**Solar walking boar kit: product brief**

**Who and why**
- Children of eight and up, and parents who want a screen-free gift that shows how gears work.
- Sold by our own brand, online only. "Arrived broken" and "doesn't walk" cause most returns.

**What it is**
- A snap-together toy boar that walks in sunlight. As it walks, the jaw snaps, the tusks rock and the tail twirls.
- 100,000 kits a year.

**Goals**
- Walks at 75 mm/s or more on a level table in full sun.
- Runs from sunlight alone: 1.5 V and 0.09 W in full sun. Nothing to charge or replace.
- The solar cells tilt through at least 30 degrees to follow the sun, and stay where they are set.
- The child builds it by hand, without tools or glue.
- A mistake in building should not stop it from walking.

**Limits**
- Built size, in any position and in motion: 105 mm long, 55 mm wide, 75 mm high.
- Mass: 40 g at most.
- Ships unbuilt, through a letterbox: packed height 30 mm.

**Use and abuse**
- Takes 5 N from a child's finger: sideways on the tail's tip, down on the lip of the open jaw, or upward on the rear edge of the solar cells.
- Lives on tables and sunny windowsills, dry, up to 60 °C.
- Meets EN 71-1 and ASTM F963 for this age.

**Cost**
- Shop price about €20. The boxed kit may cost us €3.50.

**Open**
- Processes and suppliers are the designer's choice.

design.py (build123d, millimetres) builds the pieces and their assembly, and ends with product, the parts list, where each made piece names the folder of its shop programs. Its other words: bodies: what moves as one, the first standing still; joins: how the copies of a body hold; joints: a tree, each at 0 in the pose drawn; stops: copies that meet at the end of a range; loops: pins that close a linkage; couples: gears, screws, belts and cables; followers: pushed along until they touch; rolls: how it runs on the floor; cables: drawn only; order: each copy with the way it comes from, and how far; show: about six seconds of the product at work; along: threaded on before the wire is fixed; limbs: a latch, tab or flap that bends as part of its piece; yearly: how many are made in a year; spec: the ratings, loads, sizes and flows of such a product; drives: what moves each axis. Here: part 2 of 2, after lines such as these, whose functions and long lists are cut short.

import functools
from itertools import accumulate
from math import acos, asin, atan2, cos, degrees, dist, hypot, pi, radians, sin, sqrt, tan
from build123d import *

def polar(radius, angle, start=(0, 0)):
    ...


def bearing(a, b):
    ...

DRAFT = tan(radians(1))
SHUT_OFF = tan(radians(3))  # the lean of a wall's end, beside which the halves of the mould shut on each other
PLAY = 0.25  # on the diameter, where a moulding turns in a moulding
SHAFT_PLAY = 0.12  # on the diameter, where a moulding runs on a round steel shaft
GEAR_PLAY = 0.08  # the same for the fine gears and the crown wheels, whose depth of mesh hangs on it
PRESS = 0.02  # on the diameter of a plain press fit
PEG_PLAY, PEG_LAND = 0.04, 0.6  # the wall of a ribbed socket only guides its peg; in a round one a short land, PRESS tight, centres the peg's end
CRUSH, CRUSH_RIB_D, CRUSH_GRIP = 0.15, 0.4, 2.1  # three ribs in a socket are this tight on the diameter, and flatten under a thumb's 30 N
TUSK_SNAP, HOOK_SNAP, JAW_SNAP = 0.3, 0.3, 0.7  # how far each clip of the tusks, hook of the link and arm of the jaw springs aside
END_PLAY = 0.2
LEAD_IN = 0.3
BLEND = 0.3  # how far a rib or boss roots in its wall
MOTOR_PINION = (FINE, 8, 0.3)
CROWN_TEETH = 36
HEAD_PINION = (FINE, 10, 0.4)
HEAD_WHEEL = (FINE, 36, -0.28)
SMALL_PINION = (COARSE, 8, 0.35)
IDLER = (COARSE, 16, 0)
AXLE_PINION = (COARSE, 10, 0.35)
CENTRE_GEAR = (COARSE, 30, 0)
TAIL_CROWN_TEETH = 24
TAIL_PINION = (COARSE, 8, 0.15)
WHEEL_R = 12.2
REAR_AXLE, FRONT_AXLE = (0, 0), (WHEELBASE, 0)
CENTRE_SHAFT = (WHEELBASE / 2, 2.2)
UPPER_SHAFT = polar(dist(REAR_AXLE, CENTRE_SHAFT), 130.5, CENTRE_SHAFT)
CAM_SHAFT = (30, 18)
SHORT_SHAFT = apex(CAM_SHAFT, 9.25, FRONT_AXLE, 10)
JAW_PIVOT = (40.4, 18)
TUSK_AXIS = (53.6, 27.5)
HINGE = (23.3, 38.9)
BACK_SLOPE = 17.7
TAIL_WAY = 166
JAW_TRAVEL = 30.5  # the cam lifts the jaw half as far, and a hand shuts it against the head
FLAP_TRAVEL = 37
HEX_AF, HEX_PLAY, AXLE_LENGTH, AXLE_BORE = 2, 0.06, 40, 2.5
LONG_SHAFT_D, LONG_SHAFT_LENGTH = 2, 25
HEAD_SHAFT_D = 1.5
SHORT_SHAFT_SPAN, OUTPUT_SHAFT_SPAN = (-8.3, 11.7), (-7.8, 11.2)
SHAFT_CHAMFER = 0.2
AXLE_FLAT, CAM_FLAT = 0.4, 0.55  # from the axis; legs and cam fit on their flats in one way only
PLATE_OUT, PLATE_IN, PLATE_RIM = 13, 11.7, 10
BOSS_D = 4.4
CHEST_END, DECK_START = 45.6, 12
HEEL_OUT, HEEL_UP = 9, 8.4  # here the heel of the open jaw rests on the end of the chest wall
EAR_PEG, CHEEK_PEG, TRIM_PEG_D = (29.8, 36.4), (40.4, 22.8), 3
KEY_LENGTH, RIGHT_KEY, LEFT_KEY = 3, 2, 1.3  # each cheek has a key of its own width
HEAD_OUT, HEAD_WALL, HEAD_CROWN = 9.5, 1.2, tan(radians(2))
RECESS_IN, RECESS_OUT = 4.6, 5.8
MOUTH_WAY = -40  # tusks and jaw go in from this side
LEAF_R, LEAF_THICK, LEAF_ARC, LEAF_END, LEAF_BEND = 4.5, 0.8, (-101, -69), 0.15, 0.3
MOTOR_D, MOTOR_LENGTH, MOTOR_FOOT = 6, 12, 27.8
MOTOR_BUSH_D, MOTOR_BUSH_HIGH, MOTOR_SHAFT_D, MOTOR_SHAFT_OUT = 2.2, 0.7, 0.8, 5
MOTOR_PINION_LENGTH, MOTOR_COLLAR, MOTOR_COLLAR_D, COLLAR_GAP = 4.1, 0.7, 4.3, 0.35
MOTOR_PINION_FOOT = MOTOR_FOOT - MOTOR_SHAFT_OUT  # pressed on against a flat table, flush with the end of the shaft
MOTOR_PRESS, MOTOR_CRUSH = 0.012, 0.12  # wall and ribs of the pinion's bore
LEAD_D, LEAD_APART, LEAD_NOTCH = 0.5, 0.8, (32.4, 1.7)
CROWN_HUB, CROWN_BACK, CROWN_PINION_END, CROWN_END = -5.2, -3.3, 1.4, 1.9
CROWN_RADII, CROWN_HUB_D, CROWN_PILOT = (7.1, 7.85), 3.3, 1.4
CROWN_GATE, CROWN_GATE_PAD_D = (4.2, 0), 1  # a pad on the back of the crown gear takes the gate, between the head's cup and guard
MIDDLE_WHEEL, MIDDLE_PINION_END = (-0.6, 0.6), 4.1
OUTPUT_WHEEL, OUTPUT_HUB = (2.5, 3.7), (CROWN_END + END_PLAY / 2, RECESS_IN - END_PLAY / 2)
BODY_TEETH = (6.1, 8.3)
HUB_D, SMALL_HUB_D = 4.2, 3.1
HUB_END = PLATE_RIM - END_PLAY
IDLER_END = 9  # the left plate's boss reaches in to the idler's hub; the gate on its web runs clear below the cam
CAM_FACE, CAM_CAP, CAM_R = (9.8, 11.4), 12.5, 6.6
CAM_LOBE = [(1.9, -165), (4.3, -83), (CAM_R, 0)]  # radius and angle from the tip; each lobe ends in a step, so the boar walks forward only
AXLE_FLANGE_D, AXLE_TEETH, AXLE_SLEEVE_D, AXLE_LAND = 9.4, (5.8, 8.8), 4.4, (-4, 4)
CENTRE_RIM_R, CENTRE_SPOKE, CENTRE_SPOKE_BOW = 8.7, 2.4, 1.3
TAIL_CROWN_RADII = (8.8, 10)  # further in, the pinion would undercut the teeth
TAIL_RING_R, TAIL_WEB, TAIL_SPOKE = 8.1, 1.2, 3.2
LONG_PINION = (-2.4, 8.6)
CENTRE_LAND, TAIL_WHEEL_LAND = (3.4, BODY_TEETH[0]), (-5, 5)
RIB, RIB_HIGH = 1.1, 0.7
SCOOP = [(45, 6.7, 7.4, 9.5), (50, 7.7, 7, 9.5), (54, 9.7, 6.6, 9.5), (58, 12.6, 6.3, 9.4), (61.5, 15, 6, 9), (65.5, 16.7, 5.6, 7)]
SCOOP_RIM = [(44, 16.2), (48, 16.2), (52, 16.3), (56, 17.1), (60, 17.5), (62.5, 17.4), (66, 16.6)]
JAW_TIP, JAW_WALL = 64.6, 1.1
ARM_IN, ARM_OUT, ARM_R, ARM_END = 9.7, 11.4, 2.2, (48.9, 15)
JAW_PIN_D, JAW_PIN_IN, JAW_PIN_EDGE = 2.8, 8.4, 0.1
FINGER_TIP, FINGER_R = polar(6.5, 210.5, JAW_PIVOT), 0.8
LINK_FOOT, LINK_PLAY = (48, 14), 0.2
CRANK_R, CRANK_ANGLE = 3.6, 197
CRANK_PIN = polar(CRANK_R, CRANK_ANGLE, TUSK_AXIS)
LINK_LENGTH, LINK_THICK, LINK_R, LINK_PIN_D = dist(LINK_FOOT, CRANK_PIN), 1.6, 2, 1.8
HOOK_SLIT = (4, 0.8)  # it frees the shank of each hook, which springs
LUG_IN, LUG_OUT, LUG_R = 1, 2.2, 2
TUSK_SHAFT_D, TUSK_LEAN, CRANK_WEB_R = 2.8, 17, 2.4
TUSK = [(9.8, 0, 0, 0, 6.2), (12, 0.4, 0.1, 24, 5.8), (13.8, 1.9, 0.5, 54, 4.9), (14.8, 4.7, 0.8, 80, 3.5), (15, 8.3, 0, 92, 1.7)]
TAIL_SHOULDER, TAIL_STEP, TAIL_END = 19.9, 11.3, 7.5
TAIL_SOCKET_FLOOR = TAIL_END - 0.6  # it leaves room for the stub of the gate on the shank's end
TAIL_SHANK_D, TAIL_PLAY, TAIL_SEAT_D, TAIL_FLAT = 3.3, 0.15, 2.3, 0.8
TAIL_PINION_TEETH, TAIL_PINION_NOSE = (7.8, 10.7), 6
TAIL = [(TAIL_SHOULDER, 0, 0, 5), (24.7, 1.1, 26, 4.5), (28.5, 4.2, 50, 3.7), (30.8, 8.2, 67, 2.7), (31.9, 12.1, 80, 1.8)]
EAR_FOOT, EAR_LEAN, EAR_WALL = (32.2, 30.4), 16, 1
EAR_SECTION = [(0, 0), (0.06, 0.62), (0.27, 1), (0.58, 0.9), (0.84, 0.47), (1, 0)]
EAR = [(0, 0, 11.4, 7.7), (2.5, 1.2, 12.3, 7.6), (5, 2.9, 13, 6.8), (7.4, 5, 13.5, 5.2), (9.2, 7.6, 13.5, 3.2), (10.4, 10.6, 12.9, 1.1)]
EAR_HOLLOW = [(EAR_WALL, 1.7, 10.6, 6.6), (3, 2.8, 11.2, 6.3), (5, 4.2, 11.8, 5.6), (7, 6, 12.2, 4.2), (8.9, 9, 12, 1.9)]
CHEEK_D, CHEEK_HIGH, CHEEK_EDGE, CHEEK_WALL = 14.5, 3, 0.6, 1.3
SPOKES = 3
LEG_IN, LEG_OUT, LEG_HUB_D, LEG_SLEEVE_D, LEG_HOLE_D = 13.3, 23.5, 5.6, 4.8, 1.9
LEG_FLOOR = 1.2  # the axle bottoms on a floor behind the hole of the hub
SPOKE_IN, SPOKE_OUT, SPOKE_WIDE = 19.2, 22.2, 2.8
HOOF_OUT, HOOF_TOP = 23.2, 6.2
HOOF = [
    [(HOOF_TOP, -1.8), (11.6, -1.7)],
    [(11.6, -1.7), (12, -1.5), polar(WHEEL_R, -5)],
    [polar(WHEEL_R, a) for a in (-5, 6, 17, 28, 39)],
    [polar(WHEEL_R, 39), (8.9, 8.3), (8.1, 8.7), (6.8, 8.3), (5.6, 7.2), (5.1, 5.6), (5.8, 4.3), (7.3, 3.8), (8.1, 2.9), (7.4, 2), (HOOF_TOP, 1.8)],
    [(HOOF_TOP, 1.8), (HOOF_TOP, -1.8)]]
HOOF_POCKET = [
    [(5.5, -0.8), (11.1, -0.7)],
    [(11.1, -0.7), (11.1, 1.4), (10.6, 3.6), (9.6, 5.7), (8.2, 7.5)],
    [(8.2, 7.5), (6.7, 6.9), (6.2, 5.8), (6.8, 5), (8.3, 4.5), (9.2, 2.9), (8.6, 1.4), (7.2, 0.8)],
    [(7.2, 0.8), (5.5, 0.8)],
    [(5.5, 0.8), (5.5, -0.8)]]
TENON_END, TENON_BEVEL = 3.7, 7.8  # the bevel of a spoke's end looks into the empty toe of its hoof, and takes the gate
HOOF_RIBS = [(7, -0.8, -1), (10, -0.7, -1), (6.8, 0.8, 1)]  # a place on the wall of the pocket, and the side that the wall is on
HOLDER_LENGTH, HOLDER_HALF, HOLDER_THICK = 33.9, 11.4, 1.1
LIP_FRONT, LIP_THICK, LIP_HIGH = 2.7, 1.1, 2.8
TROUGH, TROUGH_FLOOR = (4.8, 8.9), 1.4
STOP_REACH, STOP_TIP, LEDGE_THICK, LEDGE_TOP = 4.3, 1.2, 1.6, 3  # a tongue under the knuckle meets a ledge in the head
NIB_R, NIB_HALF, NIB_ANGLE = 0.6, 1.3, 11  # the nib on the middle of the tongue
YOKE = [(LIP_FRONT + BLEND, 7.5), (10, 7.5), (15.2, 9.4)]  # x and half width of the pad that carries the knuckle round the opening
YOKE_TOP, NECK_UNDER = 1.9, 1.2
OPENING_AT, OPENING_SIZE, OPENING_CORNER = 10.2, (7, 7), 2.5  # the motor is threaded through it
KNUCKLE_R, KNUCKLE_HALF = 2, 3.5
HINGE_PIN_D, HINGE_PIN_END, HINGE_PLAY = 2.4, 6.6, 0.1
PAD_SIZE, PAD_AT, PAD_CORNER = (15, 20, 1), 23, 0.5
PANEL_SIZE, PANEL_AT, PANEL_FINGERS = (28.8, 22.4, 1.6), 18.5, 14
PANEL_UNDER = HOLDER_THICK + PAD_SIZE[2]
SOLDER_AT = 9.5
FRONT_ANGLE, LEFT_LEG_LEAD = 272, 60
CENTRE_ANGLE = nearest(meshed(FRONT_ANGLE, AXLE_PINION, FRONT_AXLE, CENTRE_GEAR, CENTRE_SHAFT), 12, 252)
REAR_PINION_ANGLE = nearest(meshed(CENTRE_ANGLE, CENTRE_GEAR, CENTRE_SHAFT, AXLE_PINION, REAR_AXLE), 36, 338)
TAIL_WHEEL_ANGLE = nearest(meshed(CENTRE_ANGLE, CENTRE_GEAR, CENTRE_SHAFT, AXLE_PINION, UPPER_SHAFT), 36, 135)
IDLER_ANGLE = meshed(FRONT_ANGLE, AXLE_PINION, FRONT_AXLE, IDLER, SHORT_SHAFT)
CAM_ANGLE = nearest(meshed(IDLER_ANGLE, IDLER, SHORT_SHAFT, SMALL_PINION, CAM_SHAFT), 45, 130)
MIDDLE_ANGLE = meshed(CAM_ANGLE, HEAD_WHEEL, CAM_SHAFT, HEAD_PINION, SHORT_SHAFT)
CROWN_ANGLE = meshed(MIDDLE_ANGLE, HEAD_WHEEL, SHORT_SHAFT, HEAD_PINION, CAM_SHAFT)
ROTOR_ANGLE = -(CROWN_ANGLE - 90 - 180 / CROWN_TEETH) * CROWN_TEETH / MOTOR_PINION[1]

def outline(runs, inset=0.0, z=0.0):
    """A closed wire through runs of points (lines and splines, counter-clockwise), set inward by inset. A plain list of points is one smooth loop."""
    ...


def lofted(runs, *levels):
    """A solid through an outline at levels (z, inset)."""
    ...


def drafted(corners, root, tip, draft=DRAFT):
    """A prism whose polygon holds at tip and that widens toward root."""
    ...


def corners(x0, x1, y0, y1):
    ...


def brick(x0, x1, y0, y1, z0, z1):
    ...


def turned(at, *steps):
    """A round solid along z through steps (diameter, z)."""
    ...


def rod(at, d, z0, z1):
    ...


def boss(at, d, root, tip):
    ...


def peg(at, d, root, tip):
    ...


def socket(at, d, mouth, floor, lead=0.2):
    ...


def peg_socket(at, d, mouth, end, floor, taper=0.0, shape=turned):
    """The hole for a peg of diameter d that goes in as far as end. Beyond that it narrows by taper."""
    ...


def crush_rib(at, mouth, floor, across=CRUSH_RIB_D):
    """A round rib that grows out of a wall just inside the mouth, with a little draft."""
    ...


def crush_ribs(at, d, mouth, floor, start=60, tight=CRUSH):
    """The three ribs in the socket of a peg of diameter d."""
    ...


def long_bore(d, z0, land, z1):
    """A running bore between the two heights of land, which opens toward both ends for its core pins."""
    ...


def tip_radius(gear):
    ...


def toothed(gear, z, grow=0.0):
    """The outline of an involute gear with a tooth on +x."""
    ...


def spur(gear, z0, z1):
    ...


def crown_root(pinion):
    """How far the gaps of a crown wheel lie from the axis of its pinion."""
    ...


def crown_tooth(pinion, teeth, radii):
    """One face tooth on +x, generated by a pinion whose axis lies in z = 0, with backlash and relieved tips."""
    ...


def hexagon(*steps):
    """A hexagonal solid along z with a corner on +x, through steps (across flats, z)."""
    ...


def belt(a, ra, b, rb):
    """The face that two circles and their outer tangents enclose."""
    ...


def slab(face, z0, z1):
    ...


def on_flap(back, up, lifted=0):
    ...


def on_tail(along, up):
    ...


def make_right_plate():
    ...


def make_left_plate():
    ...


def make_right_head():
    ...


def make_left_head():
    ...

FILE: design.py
def scoop(wall):
    """The body of the jaw, less wall below and at the sides; it runs on above the rim."""
    wires = []
    for k, (x, under, flat, half) in enumerate(SCOOP):
        a, b = SCOOP[max(k - 1, 0)], SCOOP[min(k + 1, len(SCOOP) - 1)]
        under += wall * hypot(1, (b[1] - a[1]) / (b[0] - a[0]))
        flat, half, knee = flat - wall / 2, half - wall, under + max(0.45 * (17 - under), 1.3)
        at = lambda y, z: Vector(x, y, z)
        side = lambda y, way: at(y, way * (half + (y - 17) * 2 * DRAFT))
        edges = [Edge.make_line(at(under, -flat), at(under, flat)), Edge.make_line(side(22, 1), side(22, -1))]
        for way in (1, -1):
            edges += [Edge.make_bezier(at(under, way * flat), side(under + 0.2, way), side(knee, way)), Edge.make_line(side(knee, way), side(22, way))]
        wires.append(Wire(edges))
    return Solid.make_loft(wires)


def jaw_profile(drop=0.0):
    """The jaw's outline from the side, between its heel and its lip, below the rim."""
    rim = [(x, y - drop) for x, y in SCOOP_RIM]
    under_rim = Face(Wire([Edge.make_spline(rim), *Wire.make_polygon([rim[-1], (rim[-1][0], 0), (rim[0][0], 0), rim[0]], close=False).edges()]))
    ends = Face(Wire.make_polygon([(CHEST_END + HEEL_UP * SHUT_OFF, 0), (JAW_TIP, 0), (JAW_TIP, 25), (CHEST_END - (25 - HEEL_UP) * SHUT_OFF, 25)]))
    return slab(under_rim, -12, 12) & slab(ends, -13, 13)


def link_window():
    """The hole in the jaw's floor under the link's pin. Its ends lean more than its sides, as the mould shuts there."""
    (x, top), half, out, deep = LINK_FOOT, LINK_PIN_D / 2 + 0.05, LUG_IN + 0.15, 10
    frames = [Wire.make_polygon([(u, top - drop, z) for u, z in corners(x - half - drop * SHUT_OFF, x + half + drop * SHUT_OFF, -out - drop * DRAFT, out + drop * DRAFT)]) for drop in (0, deep)]
    return Solid.make_loft(frames, ruled=True)


def make_jaw():
    """The scoop gives as its pins ride up the ramps of the head; once the plates are on, the arms have no room to spread so far."""
    with BuildPart() as jaw:
        add(scoop(0) & jaw_profile())
        add(scoop(JAW_WALL), mode=Mode.SUBTRACT)
        for way in (1, -1):
            add(slab(belt(JAW_PIVOT, ARM_R, ARM_END, 1.4), way * ARM_IN, way * ARM_OUT))
            add(slab(belt(polar(-1.2, bearing(JAW_PIVOT, ARM_END), (ARM_END[0], ARM_END[1] - 0.5)), 1.1, ARM_END, 1.2), way * (ARM_IN - 1), way * (ARM_IN + BLEND)))
            add(turned(JAW_PIVOT, (JAW_PIN_D, way * (ARM_IN + BLEND)), (JAW_PIN_D, way * (JAW_PIN_IN + JAW_PIN_EDGE)), (JAW_PIN_D - 2 * JAW_PIN_EDGE, way * JAW_PIN_IN)))
            lug = drafted(corners(LINK_FOOT[0] - 3, LINK_FOOT[0] + 3, *sorted((way * LUG_IN + way * 0.15, way * LUG_OUT))), 6, LINK_FOOT[1] + LUG_R + 0.2).moved(Rot(X=-90))
            add(lug & slab(belt((LINK_FOOT[0], 6), LUG_R + 0.15, LINK_FOOT, LUG_R), -3, 3) & scoop(JAW_WALL / 2))
        add(slab(belt(JAW_PIVOT, ARM_R - 0.05, FINGER_TIP, FINGER_R), -ARM_IN, -ARM_OUT))
        add(link_window(), mode=Mode.SUBTRACT)
        add(rod(LINK_FOOT, LINK_PIN_D, -LUG_IN - 0.5, LUG_IN + 0.5))
    return jaw.part


def make_jaw_link():
    """A bar with a J-shaped hook at each end; both open toward +y."""
    eye, (slit, wide) = (LINK_PIN_D + LINK_PLAY) / 2, HOOK_SLIT
    barb = LINK_PIN_D - HOOK_SNAP - eye
    with BuildPart() as link:
        with BuildSketch():
            SlotCenterToCenter(LINK_LENGTH, 2 * LINK_R)
            with BuildSketch(mode=Mode.PRIVATE) as mouth:
                with Locations((LINK_LENGTH / 2, 0)):
                    Circle(eye)
                    Polygon((-eye, -0.3), (barb, -0.3), (barb, 1.1), (barb + 0.7, LINK_R + 0.1), (-eye - 0.3, LINK_R + 0.1), (-eye, 1.1), align=None)
                    with Locations((-slit / 2, wide / 2 - eye)):
                        SlotCenterToCenter(slit, wide)
            add([mouth.sketch, mouth.sketch.mirror(Plane.YZ)], mode=Mode.SUBTRACT)
        extrude(amount=LINK_THICK / 2, both=True)
    return link.part


def horn(sections):
    """A smooth solid through circles (centre, normal, direction of the seam, diameter)."""
    return Solid.make_loft([Wire.make_circle(d / 2, Plane(centre, x_dir=seam, z_dir=normal)) for centre, normal, seam, d in sections])


TUSK_CRANK = polar(CRANK_R, CRANK_ANGLE - TUSK_LEAN)


def make_tusks():
    with BuildPart() as tusks:
        add(horn([((ahead, up, out), (0, sin(radians(tilt)), cos(radians(tilt))), (0, cos(radians(tilt)), -sin(radians(tilt))), d) for out, up, ahead, tilt, d in TUSK]))
        add(rod((0, 0), TUSK_SHAFT_D, LUG_OUT - BLEND, TUSK[0][0] + BLEND))
        add(slab(belt((0, 0), CRANK_WEB_R, TUSK_CRANK, LINK_PIN_D / 2 + 0.6), LUG_IN, LUG_OUT))
        mirror(about=Plane.XY)
        add(rod(TUSK_CRANK, LINK_PIN_D, -LUG_OUT + BLEND, LUG_OUT - BLEND))
    return tusks.part


def make_tail():
    """Along z, curling toward +y; the flat that drives it looks toward +x."""
    with BuildPart() as tail:
        add(horn([((0, up, along), (0, sin(radians(bend)), cos(radians(bend))), (0, cos(radians(bend)), -sin(radians(bend))), d) for along, up, bend, d in TAIL]))
        add([rod((0, 0), TAIL_SHANK_D, TAIL_STEP, TAIL_SHOULDER + BLEND), peg((0, 0), TAIL_SEAT_D, TAIL_STEP + BLEND, TAIL_END)])
        add(brick(TAIL_FLAT, 2, -2, 2, TAIL_END - 1, TAIL_STEP), mode=Mode.SUBTRACT)
    return tail.part


def ear_body(rows, past=0.0):
    """x runs up the ear's opening, y back from it, z out from the plate."""
    wires = []
    for out, low, high, deep in rows:
        back = [Vector(low + u * (high - low), v * (deep + past) - past, out) for u, v in EAR_SECTION]
        wires.append(Wire([Edge.make_spline(back, parameters=list(range(len(back)))), Edge.make_line(back[-1], back[0])]))
    return Solid.make_loft(wires)


EAR_PEG_AT = polar(dist(EAR_FOOT, EAR_PEG), bearing(EAR_FOOT, EAR_PEG) - 90 + EAR_LEAN)


def make_right_ear():
    with BuildPart() as ear:
        add(ear_body(EAR))
        add(ear_body(EAR_HOLLOW, 0.3), mode=Mode.SUBTRACT)
        with BuildSketch(Plane.XY.offset(-1)):
            with Locations((6.1, -0.5)):
                Ellipse(4.2, 2.5)
        extrude(amount=EAR_WALL + 1.2, mode=Mode.SUBTRACT)
        add(peg(EAR_PEG_AT, TRIM_PEG_D, BLEND, PLATE_RIM - PLATE_OUT))
    return ear.part


def make_left_ear():
    with BuildPart() as ear:
        add(make_right_ear())
        mirror(about=Plane.XY, mode=Mode.REPLACE)
    return ear.part


def cheek(key):
    r, at = CHEEK_D / 2, (0, CHEEK_PEG[1] - JAW_PIVOT[1])
    with BuildPart() as dome:
        with BuildSketch(Plane.XZ):
            with BuildLine():
                Spline((0, CHEEK_HIGH), (0.6 * r, 0.78 * CHEEK_HIGH), (r, CHEEK_EDGE), tangents=[(1, 0), (0.6, -0.8)])
                Polyline((r, CHEEK_EDGE), (r, 0), (r - 1.7, 0))
                Spline((r - 1.7, 0), (0.5 * r, 0.85 * CHEEK_HIGH - CHEEK_WALL), (0, CHEEK_HIGH - CHEEK_WALL), tangents=[(-0.7, 0.7), (-1, 0)])
                Line((0, CHEEK_HIGH - CHEEK_WALL), (0, CHEEK_HIGH))
            make_face()
        revolve(axis=Axis.Z)
        add(peg(at, TRIM_PEG_D, 1.3, PLATE_RIM - PLATE_OUT))
        add(brick(0, KEY_LENGTH - PLAY, (PLAY - key) / 2, (key - PLAY) / 2, -1.4, 1.1).moved(Pos(*at)))
    return dome.part


def make_right_cheek():
    return cheek(RIGHT_KEY)


def make_left_cheek():
    with BuildPart() as dome:
        add(cheek(LEFT_KEY))
        mirror(about=Plane.XY, mode=Mode.REPLACE)
    return dome.part


def make_right_hoof():
    with BuildPart() as hoof:
        add(lofted(HOOF, (SPOKE_IN, -0.06), (HOOF_OUT - 0.45, 0), (HOOF_OUT - 0.15, 0.12), (HOOF_OUT, 0.4)))
        add(slab(Face(outline(HOOF_POCKET)), SPOKE_IN - 1, SPOKE_OUT), mode=Mode.SUBTRACT)
        for x, y, way in HOOF_RIBS:
            add(crush_rib((x, y + way * (CRUSH_RIB_D - CRUSH) / 2), SPOKE_IN, SPOKE_OUT + BLEND))
    return hoof.part


def make_left_hoof():
    with BuildPart() as hoof:
        add(make_right_hoof())
        mirror(about=Plane.XY, mode=Mode.REPLACE)
    return hoof.part


def wheel_leg(flat):
    """A right leg, with the flat of its bore at this angle."""
    with BuildPart() as spoke:
        add(brick(0, HOOF_TOP - 0.1, -SPOKE_WIDE / 2, SPOKE_WIDE / 2, SPOKE_IN, SPOKE_OUT))
        fillet(spoke.edges().filter_by(Axis.X).group_by(Axis.Z)[-1], 0.3)
        add(slab(Face(outline(HOOF_POCKET, PEG_PLAY / 2)), SPOKE_IN, SPOKE_OUT) & brick(0, WHEEL_R, -2, TENON_END, 0, LEG_OUT))
        add(brick(TENON_BEVEL, WHEEL_R, -WHEEL_R, 0, 0, LEG_OUT).moved(Rot(Z=180 / SPOKES)), mode=Mode.SUBTRACT)
    with BuildPart() as leg:
        add(turned((0, 0), (LEG_SLEEVE_D, LEG_IN), (LEG_SLEEVE_D + 0.2, SPOKE_IN), (LEG_HUB_D + 0.1, SPOKE_IN), (LEG_HUB_D, LEG_OUT - 0.25), (LEG_HUB_D - 0.5, LEG_OUT)))
        with PolarLocations(0, SPOKES):
            add(spoke.part)
        across, floor = HEX_AF + PEG_PLAY, AXLE_LENGTH / 2
        key = brick(AXLE_FLAT + PEG_PLAY / 2, 2, -2, 2, LEG_IN + LEAD_IN, LEG_OUT).moved(Rot(Z=flat))
        add(hexagon((across + 2 * LEAD_IN, LEG_IN), (across, LEG_IN + LEAD_IN), (across, floor)) - key, mode=Mode.SUBTRACT)
        # Of the three ribs, the one behind the flat is replaced by one on it
        grip = floor - SHAFT_CHAMFER - CRUSH_GRIP
        add(crush_ribs((0, 0), HEX_AF, grip, floor + BLEND, flat))
        add(crush_rib(polar(AXLE_FLAT + (CRUSH_RIB_D - CRUSH) / 2, flat), grip, floor + BLEND))
        add(socket((0, 0), LEG_HOLE_D, LEG_OUT, floor + LEG_FLOOR, 0.15), mode=Mode.SUBTRACT)
    return leg.part


def make_right_leg():
    return wheel_leg(30)


def make_left_leg():
    """Both flats of an axle lie on one side, so the bore is turned back by the lead of the left spokes."""
    with BuildPart() as leg:
        add(wheel_leg(30 - LEFT_LEG_LEAD))
        mirror(about=Plane.XY, mode=Mode.REPLACE)
    return leg.part


def make_motor_pinion():
    with BuildPart() as pinion:
        add(spur(MOTOR_PINION, 0, MOTOR_PINION_LENGTH - MOTOR_COLLAR))
        add(rod((0, 0), MOTOR_COLLAR_D, MOTOR_PINION_LENGTH - MOTOR_COLLAR, MOTOR_PINION_LENGTH))
        add(socket((0, 0), MOTOR_SHAFT_D - MOTOR_PRESS, MOTOR_PINION_LENGTH, -1, 0.15), mode=Mode.SUBTRACT)
        add(crush_ribs((0, 0), MOTOR_SHAFT_D, MOTOR_PINION_LENGTH, 0, tight=MOTOR_CRUSH))
    return pinion.part

def make_crown_gear():
    face, bore = -crown_root(MOTOR_PINION), HEAD_SHAFT_D + GEAR_PLAY
    with BuildPart() as gear:
        add([rod((0, 0), 2 * CROWN_RADII[1] + 0.1, CROWN_BACK, face), peg((0, 0), CROWN_HUB_D, CROWN_BACK, CROWN_HUB)])
        add(boss(CROWN_GATE, CROWN_GATE_PAD_D, CROWN_BACK, CROWN_HUB))
        with PolarLocations(0, CROWN_TEETH):
            add(crown_tooth(MOTOR_PINION, CROWN_TEETH, CROWN_RADII))
        add([spur(HEAD_PINION, face, CROWN_PINION_END), rod((0, 0), SMALL_HUB_D, CROWN_PINION_END, CROWN_END)])
        add(socket((0, 0), bore, CROWN_END, CROWN_HUB - 1, LEAD_IN), mode=Mode.SUBTRACT)
    return gear.part


def make_middle_gear():
    with BuildPart() as gear:
        add([spur(HEAD_WHEEL, *MIDDLE_WHEEL), spur(HEAD_PINION, MIDDLE_WHEEL[1], MIDDLE_PINION_END)])
        add(rod((0, 0), SMALL_HUB_D, MIDDLE_WHEEL[0] - 0.1, RECESS_IN - END_PLAY))
        add(socket((0, 0), HEAD_SHAFT_D + GEAR_PLAY, MIDDLE_WHEEL[0] - 0.1, RECESS_IN), mode=Mode.SUBTRACT)
    return gear.part


def make_output_gear():
    """Moulded over the knurl of its shaft, so the mould sets its place."""
    with BuildPart() as gear:
        add([spur(HEAD_WHEEL, *OUTPUT_WHEEL), rod((0, 0), HUB_D, *OUTPUT_HUB)])
        add(rod((0, 0), HEAD_SHAFT_D, *OUTPUT_SHAFT_SPAN), mode=Mode.SUBTRACT)
    return gear.part


def make_cam():
    start = RECESS_OUT + END_PLAY
    with BuildPart() as cam:
        add(turned((0, 0), (HUB_D, start), (HUB_D, CAM_CAP - 0.3), (HUB_D - 0.6, CAM_CAP)))
        with BuildSketch(Plane.XY.offset(CAM_FACE[0])):
            with BuildLine(mode=Mode.PRIVATE) as lobe:
                flank = ThreePointArc(*(polar(r, -a) for r, a in CAM_LOBE))
                Polyline(flank @ 1, (0, 0), flank @ 0)
            with PolarLocations(0, 2):
                add(Face(lobe.wire()))
        extrude(amount=CAM_FACE[1] - CAM_FACE[0], dir=(0, 0, 1))
        add(Solid.make_loft([toothed(SMALL_PINION, z, (z - BODY_TEETH[1]) * 0.6 * DRAFT) for z in (start, CAM_FACE[0])], ruled=True))
        # A short land, PRESS tight, centres the shaft's end; the ribs are shorter than a peg's, so that a thumb can overcome both
        end, wide, tight = OUTPUT_SHAFT_SPAN[1], HEAD_SHAFT_D + PEG_PLAY, HEAD_SHAFT_D - PRESS
        land = end - SHAFT_CHAMFER - PEG_LAND
        bore = turned((0, 0), (wide + 0.4, start - 0.05), (wide + 0.4, start), (wide, start + 0.2), (wide, land - 0.1), (tight, land), (tight, end))
        add(bore - brick(CAM_FLAT + PEG_PLAY / 2, 2, -2, 2, start + 0.2, CAM_CAP), mode=Mode.SUBTRACT)
        add(crush_ribs((0, 0), HEAD_SHAFT_D, end - SHAFT_CHAMFER - CRUSH_GRIP + 0.5, end + BLEND))
    return cam.part


def make_idler():
    with BuildPart() as gear:
        add([spur(IDLER, *BODY_TEETH), rod((0, 0), HUB_D - 0.4, RECESS_OUT + END_PLAY, IDLER_END)])
        add(socket((0, 0), HEAD_SHAFT_D + SHAFT_PLAY, RECESS_OUT + END_PLAY, PLATE_RIM), mode=Mode.SUBTRACT)
    return gear.part


def make_axle_pinion():
    """It slides down the hexagon, which it drives, until its sleeve stands on the right plate; the two plates then keep its place."""
    across, foot = HEX_AF + HEX_PLAY, END_PLAY / 2 - PLATE_RIM
    flare = lambda run: across + 1.1 * DRAFT * run
    with BuildPart() as gear:
        add([rod((0, 0), AXLE_FLANGE_D + 0.1, AXLE_TEETH[1], HUB_END - 0.1), spur(AXLE_PINION, *AXLE_TEETH), rod((0, 0), BOSS_D, AXLE_TEETH[1], HUB_END)])
        add(turned((0, 0), (AXLE_SLEEVE_D - 1.1 * DRAFT * (AXLE_TEETH[0] - foot), foot), (AXLE_SLEEVE_D, AXLE_TEETH[0])))
        add(hexagon((flare(AXLE_LAND[0] - foot) + 0.2, foot), (flare(AXLE_LAND[0] - foot), foot + LEAD_IN), (across, AXLE_LAND[0]), (across, AXLE_LAND[1]), (flare(HUB_END - AXLE_LAND[1]), HUB_END)), mode=Mode.SUBTRACT)
    return gear.part


def curved_spoke(width, z0, z1):
    """An S-shaped spoke along +x, from the hub into the rim."""
    reach = CENTRE_RIM_R + 0.3
    path = Wire([Edge.make_three_point_arc((k * reach / 2, 0), ((k + 0.5) * reach / 2, (1 - 2 * k) * CENTRE_SPOKE_BOW), ((k + 1) * reach / 2, 0)) for k in (0, 1)])
    return slab(Face(path.offset_2d(width / 2)), z0, z1) & rod((0, 0), 2 * reach + 0.4, z0, z1)


def make_centre_gear():
    low, high = BODY_TEETH
    with BuildPart() as gear:
        add(spur(CENTRE_GEAR, low, high))
        add(rod((0, 0), 2 * CENTRE_RIM_R, low, high), mode=Mode.SUBTRACT)
        with PolarLocations(0, SPOKES):
            add(curved_spoke(CENTRE_SPOKE, low, high - RIB_HIGH))
            add(curved_spoke(RIB, low + BLEND, high))
        add([boss((0, 0), HUB_D + 0.2, low, -HUB_END), boss((0, 0), HUB_D + 0.35, low, high)])
        add(long_bore(LONG_SHAFT_D + SHAFT_PLAY, -HUB_END, CENTRE_LAND, high), mode=Mode.SUBTRACT)
    return gear.part


def make_tail_wheel():
    face = -crown_root(TAIL_PINION)
    back, outer = face - TAIL_WEB, TAIL_CROWN_RADII[1] + 0.05
    with BuildPart() as wheel:
        with BuildSketch(Plane.XY.offset(back)):
            Circle(outer)
            Circle(TAIL_RING_R, mode=Mode.SUBTRACT)
            Circle(tip_radius(AXLE_PINION) + 0.3)
            with PolarLocations(outer / 2 - 0.5, SPOKES):
                Rectangle(outer - 1, TAIL_SPOKE)
        extrude(amount=TAIL_WEB)
        with BuildSketch(Plane.XY.offset(back)):
            Circle(outer - 0.6)
            Circle(outer - 0.6 - RIB, mode=Mode.SUBTRACT)
            with PolarLocations(outer / 2 - 0.5, SPOKES):
                Rectangle(outer - 1, RIB)
            Circle(HUB_D - 0.4)
        extrude(amount=-RIB_HIGH)
        with PolarLocations(0, TAIL_CROWN_TEETH, start_angle=TAIL_WHEEL_ANGLE - TAIL_WAY + 180 / TAIL_CROWN_TEETH):
            add(crown_tooth(TAIL_PINION, TAIL_CROWN_TEETH, TAIL_CROWN_RADII))
        add(boss((0, 0), 2 * tip_radius(AXLE_PINION) + 0.3, face, LONG_PINION[0]))
        taper = 0.6 * DRAFT
        add(Solid.make_loft([toothed(AXLE_PINION, z, (BODY_TEETH[0] - z) * taper) for z in LONG_PINION], ruled=True))
        add([boss((0, 0), HUB_D + 0.2, back, -PLATE_RIM), boss((0, 0), HUB_D + 0.2, LONG_PINION[1], HUB_END)])
        add(long_bore(LONG_SHAFT_D + GEAR_PLAY, -PLATE_RIM, TAIL_WHEEL_LAND, HUB_END), mode=Mode.SUBTRACT)
    return wheel.part


def make_tail_pinion():
    with BuildPart() as pinion:
        add(Solid.make_loft([toothed(TAIL_PINION, z, (TAIL_CROWN_RADII[0] - z) * 0.6 * DRAFT) for z in TAIL_PINION_TEETH], ruled=True))
        add(turned((0, 0), (HUB_D - 0.6, TAIL_PINION_NOSE), (HUB_D, TAIL_PINION_NOSE + 0.3), (HUB_D, TAIL_PINION_TEETH[0]), (HUB_D - 0.1, TAIL_STEP)))
        add(peg_socket((0, 0), TAIL_SEAT_D, TAIL_STEP, TAIL_END, TAIL_SOCKET_FLOOR) - brick(TAIL_FLAT + PEG_PLAY / 2, 2, -2, 2, 0, TAIL_STEP - 0.2), mode=Mode.SUBTRACT)
        add(crush_ribs((0, 0), TAIL_SEAT_D, TAIL_END + LEAD_IN + CRUSH_GRIP, TAIL_SOCKET_FLOOR - BLEND))
    return pinion.part


def shaft(d, z0, z1):
    with BuildPart() as wire:
        with Locations((0, 0, (z0 + z1) / 2)):
            Cylinder(d / 2, z1 - z0)
        chamfer(wire.edges().filter_by(GeomType.CIRCLE), SHAFT_CHAMFER)
    return wire.part


def make_long_shaft():
    return shaft(LONG_SHAFT_D, -LONG_SHAFT_LENGTH / 2, LONG_SHAFT_LENGTH / 2)


def make_short_shaft():
    return shaft(HEAD_SHAFT_D, *SHORT_SHAFT_SPAN)


def make_output_shaft():
    """The flat at its left end drives the cam."""
    with BuildPart() as wire:
        add(shaft(HEAD_SHAFT_D, *OUTPUT_SHAFT_SPAN))
        add(brick(CAM_FLAT, 2, -2, 2, RECESS_OUT + END_PLAY, OUTPUT_SHAFT_SPAN[1] + 1), mode=Mode.SUBTRACT)
    return wire.part


def make_hex_axle():
    with BuildPart() as axle:
        with BuildSketch():
            RegularPolygon(HEX_AF / 2, 6, major_radius=False)
        extrude(amount=AXLE_LENGTH / 2, both=True)
        add(shaft(HEX_AF / cos(pi / 6) + 0.02, -AXLE_LENGTH / 2, AXLE_LENGTH / 2), mode=Mode.INTERSECT)
        for way in (1, -1):
            add(brick(AXLE_FLAT, 2, -2, 2, *sorted((way * LEG_IN, way * (AXLE_LENGTH / 2 + 1)))).moved(Rot(Z=-30)), mode=Mode.SUBTRACT)
    return axle.part


def make_panel_holder():
    """x runs backward from the hinge, z up from the underside."""
    lip_back = LIP_FRONT + LIP_THICK
    with BuildPart() as holder:
        with BuildSketch(Plane.XZ):
            Polygon((LIP_FRONT, LIP_HIGH), (LIP_FRONT, 0), (TROUGH[0] - 0.6, -TROUGH_FLOOR), (TROUGH[1] + 0.5, -TROUGH_FLOOR), (TROUGH[1] + 2, 0), (HOLDER_LENGTH, 0), (HOLDER_LENGTH, HOLDER_THICK - 0.5),
                    (HOLDER_LENGTH - 0.5, HOLDER_THICK), (TROUGH[1] + 1.2, HOLDER_THICK), (TROUGH[1], 0), (TROUGH[0], 0), (lip_back, HOLDER_THICK), (lip_back, LIP_HIGH), align=None)
        extrude(amount=HOLDER_HALF, both=True)
        with BuildSketch():
            Polygon(*((x, -half) for x, half in YOKE), *YOKE[::-1], align=None)
            fillet(vertices().group_by(Axis.X)[-1], 1.5)
        extrude(amount=YOKE_TOP)
        with BuildSketch():
            with Locations((OPENING_AT, 0)):
                RectangleRounded(*OPENING_SIZE, OPENING_CORNER)
        extrude(amount=LIP_HIGH, both=True, mode=Mode.SUBTRACT)
        with BuildSketch(Plane.XZ):
            Circle(KNUCKLE_R)
            Polygon((0, -NECK_UNDER), (TROUGH[0], -NECK_UNDER), (LIP_FRONT + BLEND, KNUCKLE_R + 0.4), (LIP_FRONT - 1, KNUCKLE_R - 0.05), (0, KNUCKLE_R - 0.05), align=None)
            Polygon((-KNUCKLE_R, 0), (-STOP_TIP, 0.25 - STOP_REACH), (-0.05, -STOP_REACH), (0, 0), align=None)
        extrude(amount=KNUCKLE_HALF, both=True)
        nib = polar(LEAF_R + LEAF_BEND - NIB_R, -90 - NIB_ANGLE)
        add(slab(belt((nib[0], -KNUCKLE_R), NIB_R + 0.1, nib, NIB_R), -NIB_HALF, NIB_HALF).moved(Rot(X=90)))
        for way in (1, -1):
            add(peg((0, 0), HINGE_PIN_D, way * (KNUCKLE_HALF - BLEND), way * HINGE_PIN_END).moved(Rot(X=90)))
    return holder.part


def make_pad():
    with BuildPart() as pad:
        with BuildSketch():
            RectangleRounded(*PAD_SIZE[:2], PAD_CORNER)
        extrude(amount=PAD_SIZE[2])
    return pad.part


def make_solar_panel():
    """Cells in a domed coat of epoxy, with their collector fingers and bus bars, and two solder pads below."""
    length, width, high = PANEL_SIZE
    with BuildPart() as panel:
        with BuildSketch():
            RectangleRounded(length, width, 0.6)
        extrude(amount=high - 0.05)
        with BuildSketch(Plane.XZ):
            with BuildLine():
                Polyline((-length / 2, 0.8), (-length / 2, -1), (length / 2, -1), (length / 2, 0.8))
                for way in (-1, 1):
                    ThreePointArc((way * length / 2, 0.8), (way * (length / 2 - 1), 1.3), (way * (length / 2 - 2.6), high - 0.05))
                Line((2.6 - length / 2, high - 0.05), (length / 2 - 2.6, high - 0.05))
            make_face()
        extrude(amount=width, both=True, mode=Mode.INTERSECT)
        for way in (-1, 1):
            roll = Wire([Edge.make_three_point_arc((0, way * (width / 2 + 0.1), 0.7), (0, way * (width / 2 - 0.7), 1.3), (0, way * (width / 2 - 2), high)),
                         *Wire.make_polygon([(0, way * (width / 2 - 2), high), (0, way * width, high), (0, way * (width / 2 + 0.1), 0.7)], close=False).edges()])
            add(Solid.extrude(Face(roll), (2 * length, 0, 0)).moved(Pos(-length, 0, 0)), mode=Mode.SUBTRACT)
        with BuildSketch(Plane.XY.offset(high - 0.1)):
            with GridLocations(0, (width - 4.6) / (PANEL_FINGERS - 1), 1, PANEL_FINGERS):
                Rectangle(length - 6, 0.2)
            with GridLocations(length - 6.2, 0, 2, 1):
                Rectangle(0.6, width - 4.2)
        extrude(amount=0.1)
        for y in (-2 * LEAD_APART, 2 * LEAD_APART):
            add(rod((SOLDER_AT - PANEL_AT, y), 1.6, -0.4, 0))
    return panel.part


def make_motor_can():
    """Shaft end down, front face at z = 0, two solder tags on the end cap."""
    with BuildPart() as can:
        add(turned((0, 0), (MOTOR_BUSH_D, -MOTOR_BUSH_HIGH), (MOTOR_BUSH_D, 0), (MOTOR_D - 0.3, 0), (MOTOR_D, 0.15), (MOTOR_D, MOTOR_LENGTH)))
        for x in (-LEAD_APART, LEAD_APART):
            add(brick(x - 0.3, x + 0.3, -0.8, 0, MOTOR_LENGTH, MOTOR_LENGTH + 0.8))
        add(rod((0, 0), MOTOR_SHAFT_D + 0.04, -1, MOTOR_LENGTH - 1), mode=Mode.SUBTRACT)
    return can.part


def make_motor_rotor():
    with BuildPart() as rotor:
        add(turned((0, 0), (MOTOR_SHAFT_D - 0.2, -MOTOR_SHAFT_OUT), (MOTOR_SHAFT_D, 0.1 - MOTOR_SHAFT_OUT), (MOTOR_SHAFT_D, MOTOR_LENGTH - 1.1)))
    return rotor.part


def world(at, left=0.0):
    return [at[0], left, at[1] + WHEEL_R]


def side(at=(0, 0), angle=0.0, left=0.0):
    """The place of a shell piece: z toward the right."""
    return Plane(world(at, left), x_dir=(cos(radians(angle)), 0, sin(radians(angle))), z_dir=(0, -1, 0)).location


def spindle(at, angle=0.0):
    """The place of a gear or shaft: z toward the left."""
    return Plane(world(at), x_dir=(cos(radians(angle)), 0, sin(radians(angle))), z_dir=(0, 1, 0)).location


def upright(height, angle=0.0):
    return Pos(*world((CAM_SHAFT[0], height))) * Rot(Z=angle - 90)


TAIL_AXIS = (cos(radians(TAIL_WAY)), 0, sin(radians(TAIL_WAY)))
TAIL_PLACE = Plane(world(UPPER_SHAFT), x_dir=(0, -1, 0), z_dir=TAIL_AXIS).location
FLAP_PLACE = Plane(world(HINGE), x_dir=(-cos(radians(BACK_SLOPE)), 0, -sin(radians(BACK_SLOPE))), z_dir=(-sin(radians(BACK_SLOPE)), 0, cos(radians(BACK_SLOPE)))).location
LINK_MIDDLE = polar(LINK_LENGTH / 2, bearing(LINK_FOOT, CRANK_PIN), LINK_FOOT)
AXLES = [(FRONT_AXLE, FRONT_ANGLE), (REAR_AXLE, REAR_PINION_ANGLE)]

if __name__ == "__main__":
    right_leg, left_leg, right_hoof, left_hoof = make_right_leg(), make_left_leg(), make_right_hoof(), make_left_hoof()
    hex_axle, axle_pinion, long_shaft = make_hex_axle(), make_axle_pinion(), make_long_shaft()
    assembly = Compound(children=[
        side() * make_right_plate(),  # Right plate-1
        side() * make_left_plate(),  # Left plate-1
        side() * make_right_head(),  # Right head-1
        side() * make_left_head(),  # Left head-1
        side(EAR_FOOT, 90 - EAR_LEAN, -PLATE_OUT) * make_right_ear(),  # Right ear-1
        side(EAR_FOOT, 90 - EAR_LEAN, PLATE_OUT) * make_left_ear(),  # Left ear-1
        side(JAW_PIVOT, 0, -PLATE_OUT) * make_right_cheek(),  # Right cheek-1
        side(JAW_PIVOT, 0, PLATE_OUT) * make_left_cheek(),  # Left cheek-1
        side() * make_jaw(),  # Jaw-1
        side(LINK_MIDDLE, bearing(LINK_FOOT, CRANK_PIN)) * make_jaw_link(),  # Jaw link-1
        side(TUSK_AXIS, TUSK_LEAN) * make_tusks(),  # Tusks-1
        TAIL_PLACE * make_tail(),  # Tail-1
        TAIL_PLACE * make_tail_pinion(),  # Tail pinion-1
        upright(MOTOR_FOOT) * make_motor_can(),  # Motor can-1
        upright(MOTOR_FOOT, ROTOR_ANGLE) * make_motor_rotor(),  # Motor rotor-1
        upright(MOTOR_PINION_FOOT, ROTOR_ANGLE) * make_motor_pinion(),  # Motor pinion-1
        spindle(CAM_SHAFT, CROWN_ANGLE) * make_crown_gear(),  # Crown gear-1
        spindle(SHORT_SHAFT, MIDDLE_ANGLE) * make_middle_gear(),  # Middle gear-1
        spindle(CAM_SHAFT, CAM_ANGLE) * make_output_gear(),  # Output gear-1
        spindle(CAM_SHAFT, CAM_ANGLE) * make_output_shaft(),  # Output shaft-1
        spindle(CAM_SHAFT, CAM_ANGLE) * make_cam(),  # Cam-1
        spindle(SHORT_SHAFT) * make_short_shaft(),  # Short shaft-1
        spindle(SHORT_SHAFT, IDLER_ANGLE) * make_idler(),  # Idler-1
        spindle(CENTRE_SHAFT, CENTRE_ANGLE) * make_centre_gear(),  # Centre gear-1
        spindle(UPPER_SHAFT, TAIL_WHEEL_ANGLE) * make_tail_wheel(),  # Tail wheel-1
        *[spindle(at) * long_shaft for at in (CENTRE_SHAFT, UPPER_SHAFT)],  # Long shaft
        *[spindle(at, angle) * hex_axle for at, angle in AXLES],  # Hex axle
        *[spindle(at, angle) * axle_pinion for at, angle in AXLES],  # Axle pinion
        *[side(at, angle) * right_leg for at, angle in AXLES],  # Right leg
        *[side(at, angle + LEFT_LEG_LEAD) * left_leg for at, angle in AXLES],  # Left leg
        *[side(at, angle + k * 360 / SPOKES) * right_hoof for at, angle in AXLES for k in range(SPOKES)],  # Right hoof
        *[side(at, angle + LEFT_LEG_LEAD + k * 360 / SPOKES) * left_hoof for at, angle in AXLES for k in range(SPOKES)],  # Left hoof
        FLAP_PLACE * make_panel_holder(),  # Panel holder-1
        FLAP_PLACE * Pos(PAD_AT, 0, HOLDER_THICK) * make_pad(),  # Pad-1
        FLAP_PLACE * Pos(PANEL_AT, 0, PANEL_UNDER) * make_solar_panel(),  # Solar panel-1
    ])

GREEN, TAN, BROWN, YELLOW = "#9acb2b plastic", "#b48a64 plastic", "#9a693f plastic", "#f5ad1b plastic"
ABS, ACETAL, STEEL = "ABS", "acetal (POM)", "cold-heading steel C10C"
MOTOR = "coreless DC motor 6 x 12, 1.2 V, 12000 rpm"
MADE = [
    (ABS, GREEN, ["Right plate", "Left plate", "Panel holder", "Axle pinion"]),
    (ABS, TAN, ["Right head", "Left head", "Jaw", "Right ear", "Left ear", "Right cheek", "Left cheek"]),
    (ABS, BROWN, ["Jaw link", "Tail", "Right leg", "Left leg"]),
    (ABS, YELLOW, ["Tusks", "Right hoof", "Left hoof", "Cam", "Idler", "Centre gear", "Tail wheel", "Tail pinion"]),
    (ACETAL, YELLOW, ["Motor pinion"]),
    (ACETAL, "#c21f2a plastic", ["Crown gear"]),
    (ACETAL, "#ee7420 plastic", ["Middle gear"]),
    (ACETAL, "#1d6fc4 plastic", ["Output gear"]),
    (STEEL, "nickel", ["Long shaft", "Short shaft"]),
    ("steel C45", "nickel", ["Hex axle", "Output shaft"]),
    ("foam", "dark grey foam", ["Pad"])]

LEFT, RIGHT = [0, 1, 0], [0, -1, 0]
TRAIN = CROWN_TEETH / MOTOR_PINION[1] * (HEAD_WHEEL[1] / HEAD_PINION[1]) ** 2 * AXLE_PINION[1] / SMALL_PINION[1]
MOTOR_VOLTS, MOTOR_RPM = 1.2, 12000
PANEL_AMPS, IDLING_AMPS, TRAIN_EFFICIENCY = 0.06, 0.012, 0.6  # estimates
# The panel's current limits the torque: 0.046 mN m at the motor and 2 mN m at the axles, of which walking takes about 0.6
AXLE_STALL = round(MOTOR_VOLTS / (MOTOR_RPM * pi / 30) * (PANEL_AMPS - IDLING_AMPS) * TRAIN * TRAIN_EFFICIENCY, 4)


def hooves(hand, axle):
    return [f"{hand} hoof-{(axle - 1) * SPOKES + k + 1}" for k in range(SPOKES)]


def hinge(name, at, on="frame", axis=LEFT, **more):
    return {"name": name, "type": "hinge", "on": on, "moves": name, "at": world(at), "axis": list(axis), **more}


def geared(follows, drive, ratio, *between):
    return {"follows": follows, "drive": drive, "ratio": ratio, "between": list(between)}


def put(copies, way, travel):
    return {"put": copies if isinstance(copies, list) else [copies], "from": list(way), "travel": travel}


def toward(angle, far=1):
    return [far * cos(radians(angle)), 0, far * sin(radians(angle))]


def lead(left, colour):
    """From a solder pad, down through the holder, in a slack loop to the side, under the hinge's leaves and over the pocket's wall to a tag of the motor."""
    tag = MOTOR_FOOT + MOTOR_LENGTH + 0.6
    return {"d": LEAD_D, "finish": colour, "through": [
        ["flap", world(on_flap(SOLDER_AT, PANEL_UNDER - 0.4), 2 * left), toward(BACK_SLOPE - 90)],
        ["flap", world(on_flap(SOLDER_AT, -0.8), 4 * left), [0.2, 0.8 * left / abs(left), -0.57]],
        ["frame", world((19, 32.6), 6 * left), toward(0)],
        ["frame", world((24.5, 32.6), left), toward(0)],
        ["frame", world((26.6, 34.7), left), toward(90)],
        ["frame", world((26.3, 38.5), left), toward(90)],
        ["frame", world((28.1, tag), left), toward(0)],
        ["frame", world((CAM_SHAFT[0] - 0.8, tag), left), toward(0)]]}


def leaf(hand, way):
    """The friction leaf of a head half, which bends from the cove at the side wall."""
    middle, wall = sum(LEAF_ARC) / 2, HEAD_OUT - HEAD_WALL - LEAF_THICK / 2
    x, y = polar(LEAF_R + LEAF_THICK / 2, middle, HINGE)
    low, high = sorted((0, way * wall))
    return {"name": f"{hand} leaf", "of": f"{hand} head-1", "box": [[x - 1.6, y - 0.8, low], [x + 1.7, y + 0.9, high]], "at": world((x, y), -way * wall), "axis": toward(middle - way * 90), "range": [0, 3]}


FLAP_UP = toward(90 + BACK_SLOPE)
LINK_BACK = bearing(LINK_FOOT, CRANK_PIN) + 90

product = {
    "name": "Solar powered walking boar",
    "yearly": 100000,
    "pieces": {
        **{name: {"folder": name.lower().replace(" ", "_"), "material": material, "finish": finish} for material, finish, names in MADE for name in names},
        "Motor can": {"bought": MOTOR, "finish": "nickel", "material": "steel", "grams": 1.4},
        "Motor rotor": {"bought": MOTOR, "finish": "steel", "material": "steel", "grams": 0.06},
        "Solar panel": {"bought": "solar panel 29 x 22, 1.5 V 60 mA, sealed in epoxy", "finish": "#0b0e18 plastic", "material": "epoxy", "grams": 1.5}},
    "bodies": {
        "frame": ["Right plate-1"],
        **{name: [f"{piece}-{n}" for piece in ("Hex axle", "Axle pinion", "Right leg", "Left leg")] + hooves("Right", n) + hooves("Left", n) for n, name in ((1, "front axle"), (2, "rear axle"))},
        "rotor": ["Motor rotor-1", "Motor pinion-1"],
        "crown gear": ["Crown gear-1"],
        "middle gear": ["Middle gear-1"],
        "cam": ["Output shaft-1", "Output gear-1", "Cam-1"],
        "idler": ["Idler-1"],
        "centre gear": ["Centre gear-1"],
        "tail wheel": ["Tail wheel-1"],
        "tail": ["Tail-1", "Tail pinion-1"],
        "jaw": ["Jaw-1"],
        "link": ["Jaw link-1"],
        "tusks": ["Tusks-1"],
        "flap": ["Panel holder-1", "Pad-1", "Solar panel-1"]},
    # Pegs, legs, spoke ends and the cam grip by crush ribs, and the output gear by the knurl of its shaft. The long and short shafts are also shut in between blind holes.
    # The axle pinions are keyed by the hexagons and shut in between the plates.
    "joins": [
        ["Left plate-1", "Right plate-1", "press"],
        ["Left head-1", "Right head-1", "press"],
        *([f"{hand} {piece}-1", f"{hand} plate-1", "press"] for hand in ("Right", "Left") for piece in ("head", "ear", "cheek")),
        ["Motor can-1", "Right head-1", "press"],
        ["Short shaft-1", "Right head-1", "press"],
        ["Motor pinion-1", "Motor rotor-1", "press"],
        ["Output gear-1", "Output shaft-1", "overmould"],
        ["Cam-1", "Output shaft-1", "press"],
        ["Tail pinion-1", "Tail-1", "press"],
        *([f"Long shaft-{n}", "Right plate-1", "press"] for n in (1, 2)),
        *([f"{piece}-{n}", f"Hex axle-{n}", "press"] for n in (1, 2) for piece in ("Right leg", "Left leg")),
        *([hoof, f"{hand} leg-{n}", "press"] for n in (1, 2) for hand in ("Right", "Left") for hoof in hooves(hand, n)),
        *([piece, f"{hand} head-1", "snap"] for piece in ("Jaw-1", "Tusks-1") for hand in ("Right", "Left")),
        ["Jaw link-1", "Jaw-1", "snap"],
        ["Jaw link-1", "Tusks-1", "snap"],
        # The pad is foam tape that sticks on both faces; no glue is applied
        ["Pad-1", "Panel holder-1", "glue"],
        ["Solar panel-1", "Pad-1", "glue"]],
    "joints": [
        hinge("front axle", FRONT_AXLE),
        hinge("rear axle", REAR_AXLE),
        hinge("centre gear", CENTRE_SHAFT),
        hinge("tail wheel", UPPER_SHAFT),
        hinge("tail", on_tail(15, 0), axis=TAIL_AXIS),
        hinge("idler", SHORT_SHAFT),
        hinge("cam", CAM_SHAFT),
        hinge("middle gear", SHORT_SHAFT),
        hinge("crown gear", CAM_SHAFT),
        hinge("rotor", (CAM_SHAFT[0], MOTOR_FOOT), axis=[0, 0, 1]),
        hinge("jaw", JAW_PIVOT, axis=RIGHT, range=[0, JAW_TRAVEL]),
        hinge("link", LINK_FOOT, on="jaw"),
        hinge("tusks", TUSK_AXIS),
        # The flap is set by hand. Its pins run free; the two leaves hold it with about 3 N mm, against 0.45 N mm of weight
        hinge("flap", HINGE, range=[0, FLAP_TRAVEL], holds_by=["Panel holder-1", "Right head-1"])],
    "loops": [{"between": ["link", "tusks"], "at": world(CRANK_PIN), "axis": LEFT}],
    "stops": [
        {"joint": "jaw", "at": 0, "between": ["Jaw-1", "Right plate-1"]},
        {"joint": "jaw", "at": JAW_TRAVEL, "between": ["Jaw-1", "Right head-1"]},
        {"joint": "flap", "at": 0, "between": ["Panel holder-1", "Right plate-1"]},
        {"joint": "flap", "at": FLAP_TRAVEL, "between": ["Panel holder-1", "Right head-1"]}],
    # The power flows from the rotor to the front axle; the first five pairs are listed from the axle back, since the axle is the driven joint
    "couples": [
        geared("idler", "front axle", -AXLE_PINION[1] / IDLER[1], "Idler-1", "Axle pinion-1"),
        geared("cam", "idler", -IDLER[1] / SMALL_PINION[1], "Cam-1", "Idler-1"),
        geared("middle gear", "cam", -HEAD_WHEEL[1] / HEAD_PINION[1], "Middle gear-1", "Output gear-1"),
        geared("crown gear", "middle gear", -HEAD_WHEEL[1] / HEAD_PINION[1], "Crown gear-1", "Middle gear-1"),
        geared("rotor", "crown gear", CROWN_TEETH / MOTOR_PINION[1], "Motor pinion-1", "Crown gear-1"),
        geared("centre gear", "front axle", -AXLE_PINION[1] / CENTRE_GEAR[1], "Centre gear-1", "Axle pinion-1"),
        geared("rear axle", "centre gear", -CENTRE_GEAR[1] / AXLE_PINION[1], "Axle pinion-2", "Centre gear-1"),
        geared("tail wheel", "centre gear", -CENTRE_GEAR[1] / AXLE_PINION[1], "Tail wheel-1", "Centre gear-1"),
        geared("tail", "tail wheel", TAIL_CROWN_TEETH / TAIL_PINION[1], "Tail pinion-1", "Tail wheel-1")],
    "limbs": [leaf("Right", 1), leaf("Left", -1)],
    # The jaw falls open by its own weight, and the leaves spring back
    "followers": [{"joint": "jaw", "between": ["Jaw-1", "Cam-1"], "toward": -1},
                  *({"joint": f"{hand} leaf", "between": [f"{hand} leaf", "Panel holder-1"], "toward": -1} for hand in ("Right", "Left"))],
    # Rated is half of the stall torque; the speed is that of the motor's rating, and less under load
    "drives": [{"joint": "front axle", "by": ["Motor can-1", "Motor rotor-1"], "rated": AXLE_STALL / 2, "peak": AXLE_STALL, "speed": round(MOTOR_RPM * 6 / TRAIN)}],
    # It steps from hoof to hoof and rocks by up to 4 degrees, rather than rolling level
    "rolls": {"along": [1, 0, 0], "driven_by": "front axle",
              "wheels": [[name, *hooves("Right", n), *hooves("Left", n)] for n, name in ((1, "front axle"), (2, "rear axle"))]},
    # One rail: the solar panel, 1.5 V and 60 mA in full sun, feeds the 1.2 V motor through the red and the black lead. It cannot give more, stalled or shorted, so there is no fuse.
    # There is no driver, brake, encoder, sensor or stop button: shade stops it.
    "cables": [lead(LEAD_APART, "red plastic"), lead(-LEAD_APART, "black plastic")],

    "order": [
        {"group": "motor", "steps": [{"put": ["Motor can-1", "Motor rotor-1"]}, put("Motor pinion-1", [0, 0, -1], 6)]},
        # The motor hangs on the panel by its leads, and is threaded through the holder before the panel is stuck down
        {"group": "flap", "steps": [{"put": ["Panel holder-1"]}, put("Pad-1", FLAP_UP, 5), put("Solar panel-1", FLAP_UP, 5)]},
        {"group": "output", "steps": [{"put": ["Output shaft-1"]}, put("Output gear-1", RIGHT, 14)]},
        # The link is lowered into the scoop in front of the jaw's pin, and pushed back on to it
        {"group": "mouth", "steps": [{"put": ["Jaw link-1"]}, {"put": ["Jaw-1"], "path": [toward(LINK_BACK, 3), toward(LINK_BACK + 90, 20)]}, put("Tusks-1", toward(LINK_BACK), 8)]},
        {"group": "tail", "steps": [{"put": ["Tail-1"]}, put("Tail pinion-1", toward(TAIL_WAY - 180), 7)]},
        *({"group": f"right wheel {n}", "steps": [{"put": [f"Right leg-{n}"]}, put(hooves("Right", n), RIGHT, 6), put(f"Hex axle-{n}", LEFT, 10)]} for n in (1, 2)),
        *({"group": f"left wheel {n}", "steps": [{"put": [f"Left leg-{n}"]}, put(hooves("Left", n), LEFT, 6)]} for n in (1, 2)),
        {"put": ["Right head-1"]},
        put("Crown gear-1", LEFT, 8),
        put("Short shaft-1", LEFT, 10),
        put("@motor", LEFT, 8),
        put("@flap", LEFT, 24),
        put("Middle gear-1", LEFT, 14),
        put("@output", LEFT, 20),
        put("Left head-1", LEFT, 16),
        put("Idler-1", LEFT, 8),
        # The cam is turned until it fits the flat of its shaft, and a thumb presses it home
        put("Cam-1", LEFT, 16),
        # Tusks and jaw go in along the same way; the link lets them snap home together or one after the other
        put("@mouth", toward(MOUTH_WAY), 20),
        put("Right plate-1", RIGHT, 30),
        put(["Right ear-1", "Right cheek-1"], RIGHT, 6),
        put("@right wheel 1", RIGHT, 38),
        put("@right wheel 2", RIGHT, 38),
        put(["Long shaft-1", "Long shaft-2"], LEFT, 26),
        put("Tail wheel-1", LEFT, 32),
        put("@tail", LEFT, 20),
        put("Centre gear-1", LEFT, 32),
        put(["Axle pinion-1", "Axle pinion-2"], LEFT, 32),
        put("Left plate-1", LEFT, 26),
        # The flats let each left leg go on only with its spokes midway between those of the right one
        put("@left wheel 1", LEFT, 10),
        put("@left wheel 2", LEFT, 10),
        put(["Left ear-1", "Left cheek-1"], LEFT, 6)],
    "show": [{"move": {"flap": 30}, "seconds": 1}, {"move": {"front axle": 720}, "seconds": 4.5, "steady": True}, {"move": {"flap": 0}, "seconds": 1}],
    "spec": {"size": [89, 47, 57], "grams": 34, "volts": 1.5, "watts": 0.09,
             "loads": [{"on": copy, "newtons": 5, "way": way, "at": at} for copy, way, at in (
                 ("Tail-1", LEFT, world(on_tail(*TAIL[-1][:2]))), ("Jaw-1", [0, 0, -1], world((JAW_TIP - 1, SCOOP_RIM[-2][1]))),
                 ("Panel holder-1", FLAP_UP, world(on_flap(HOLDER_LENGTH, 0))))]},
}
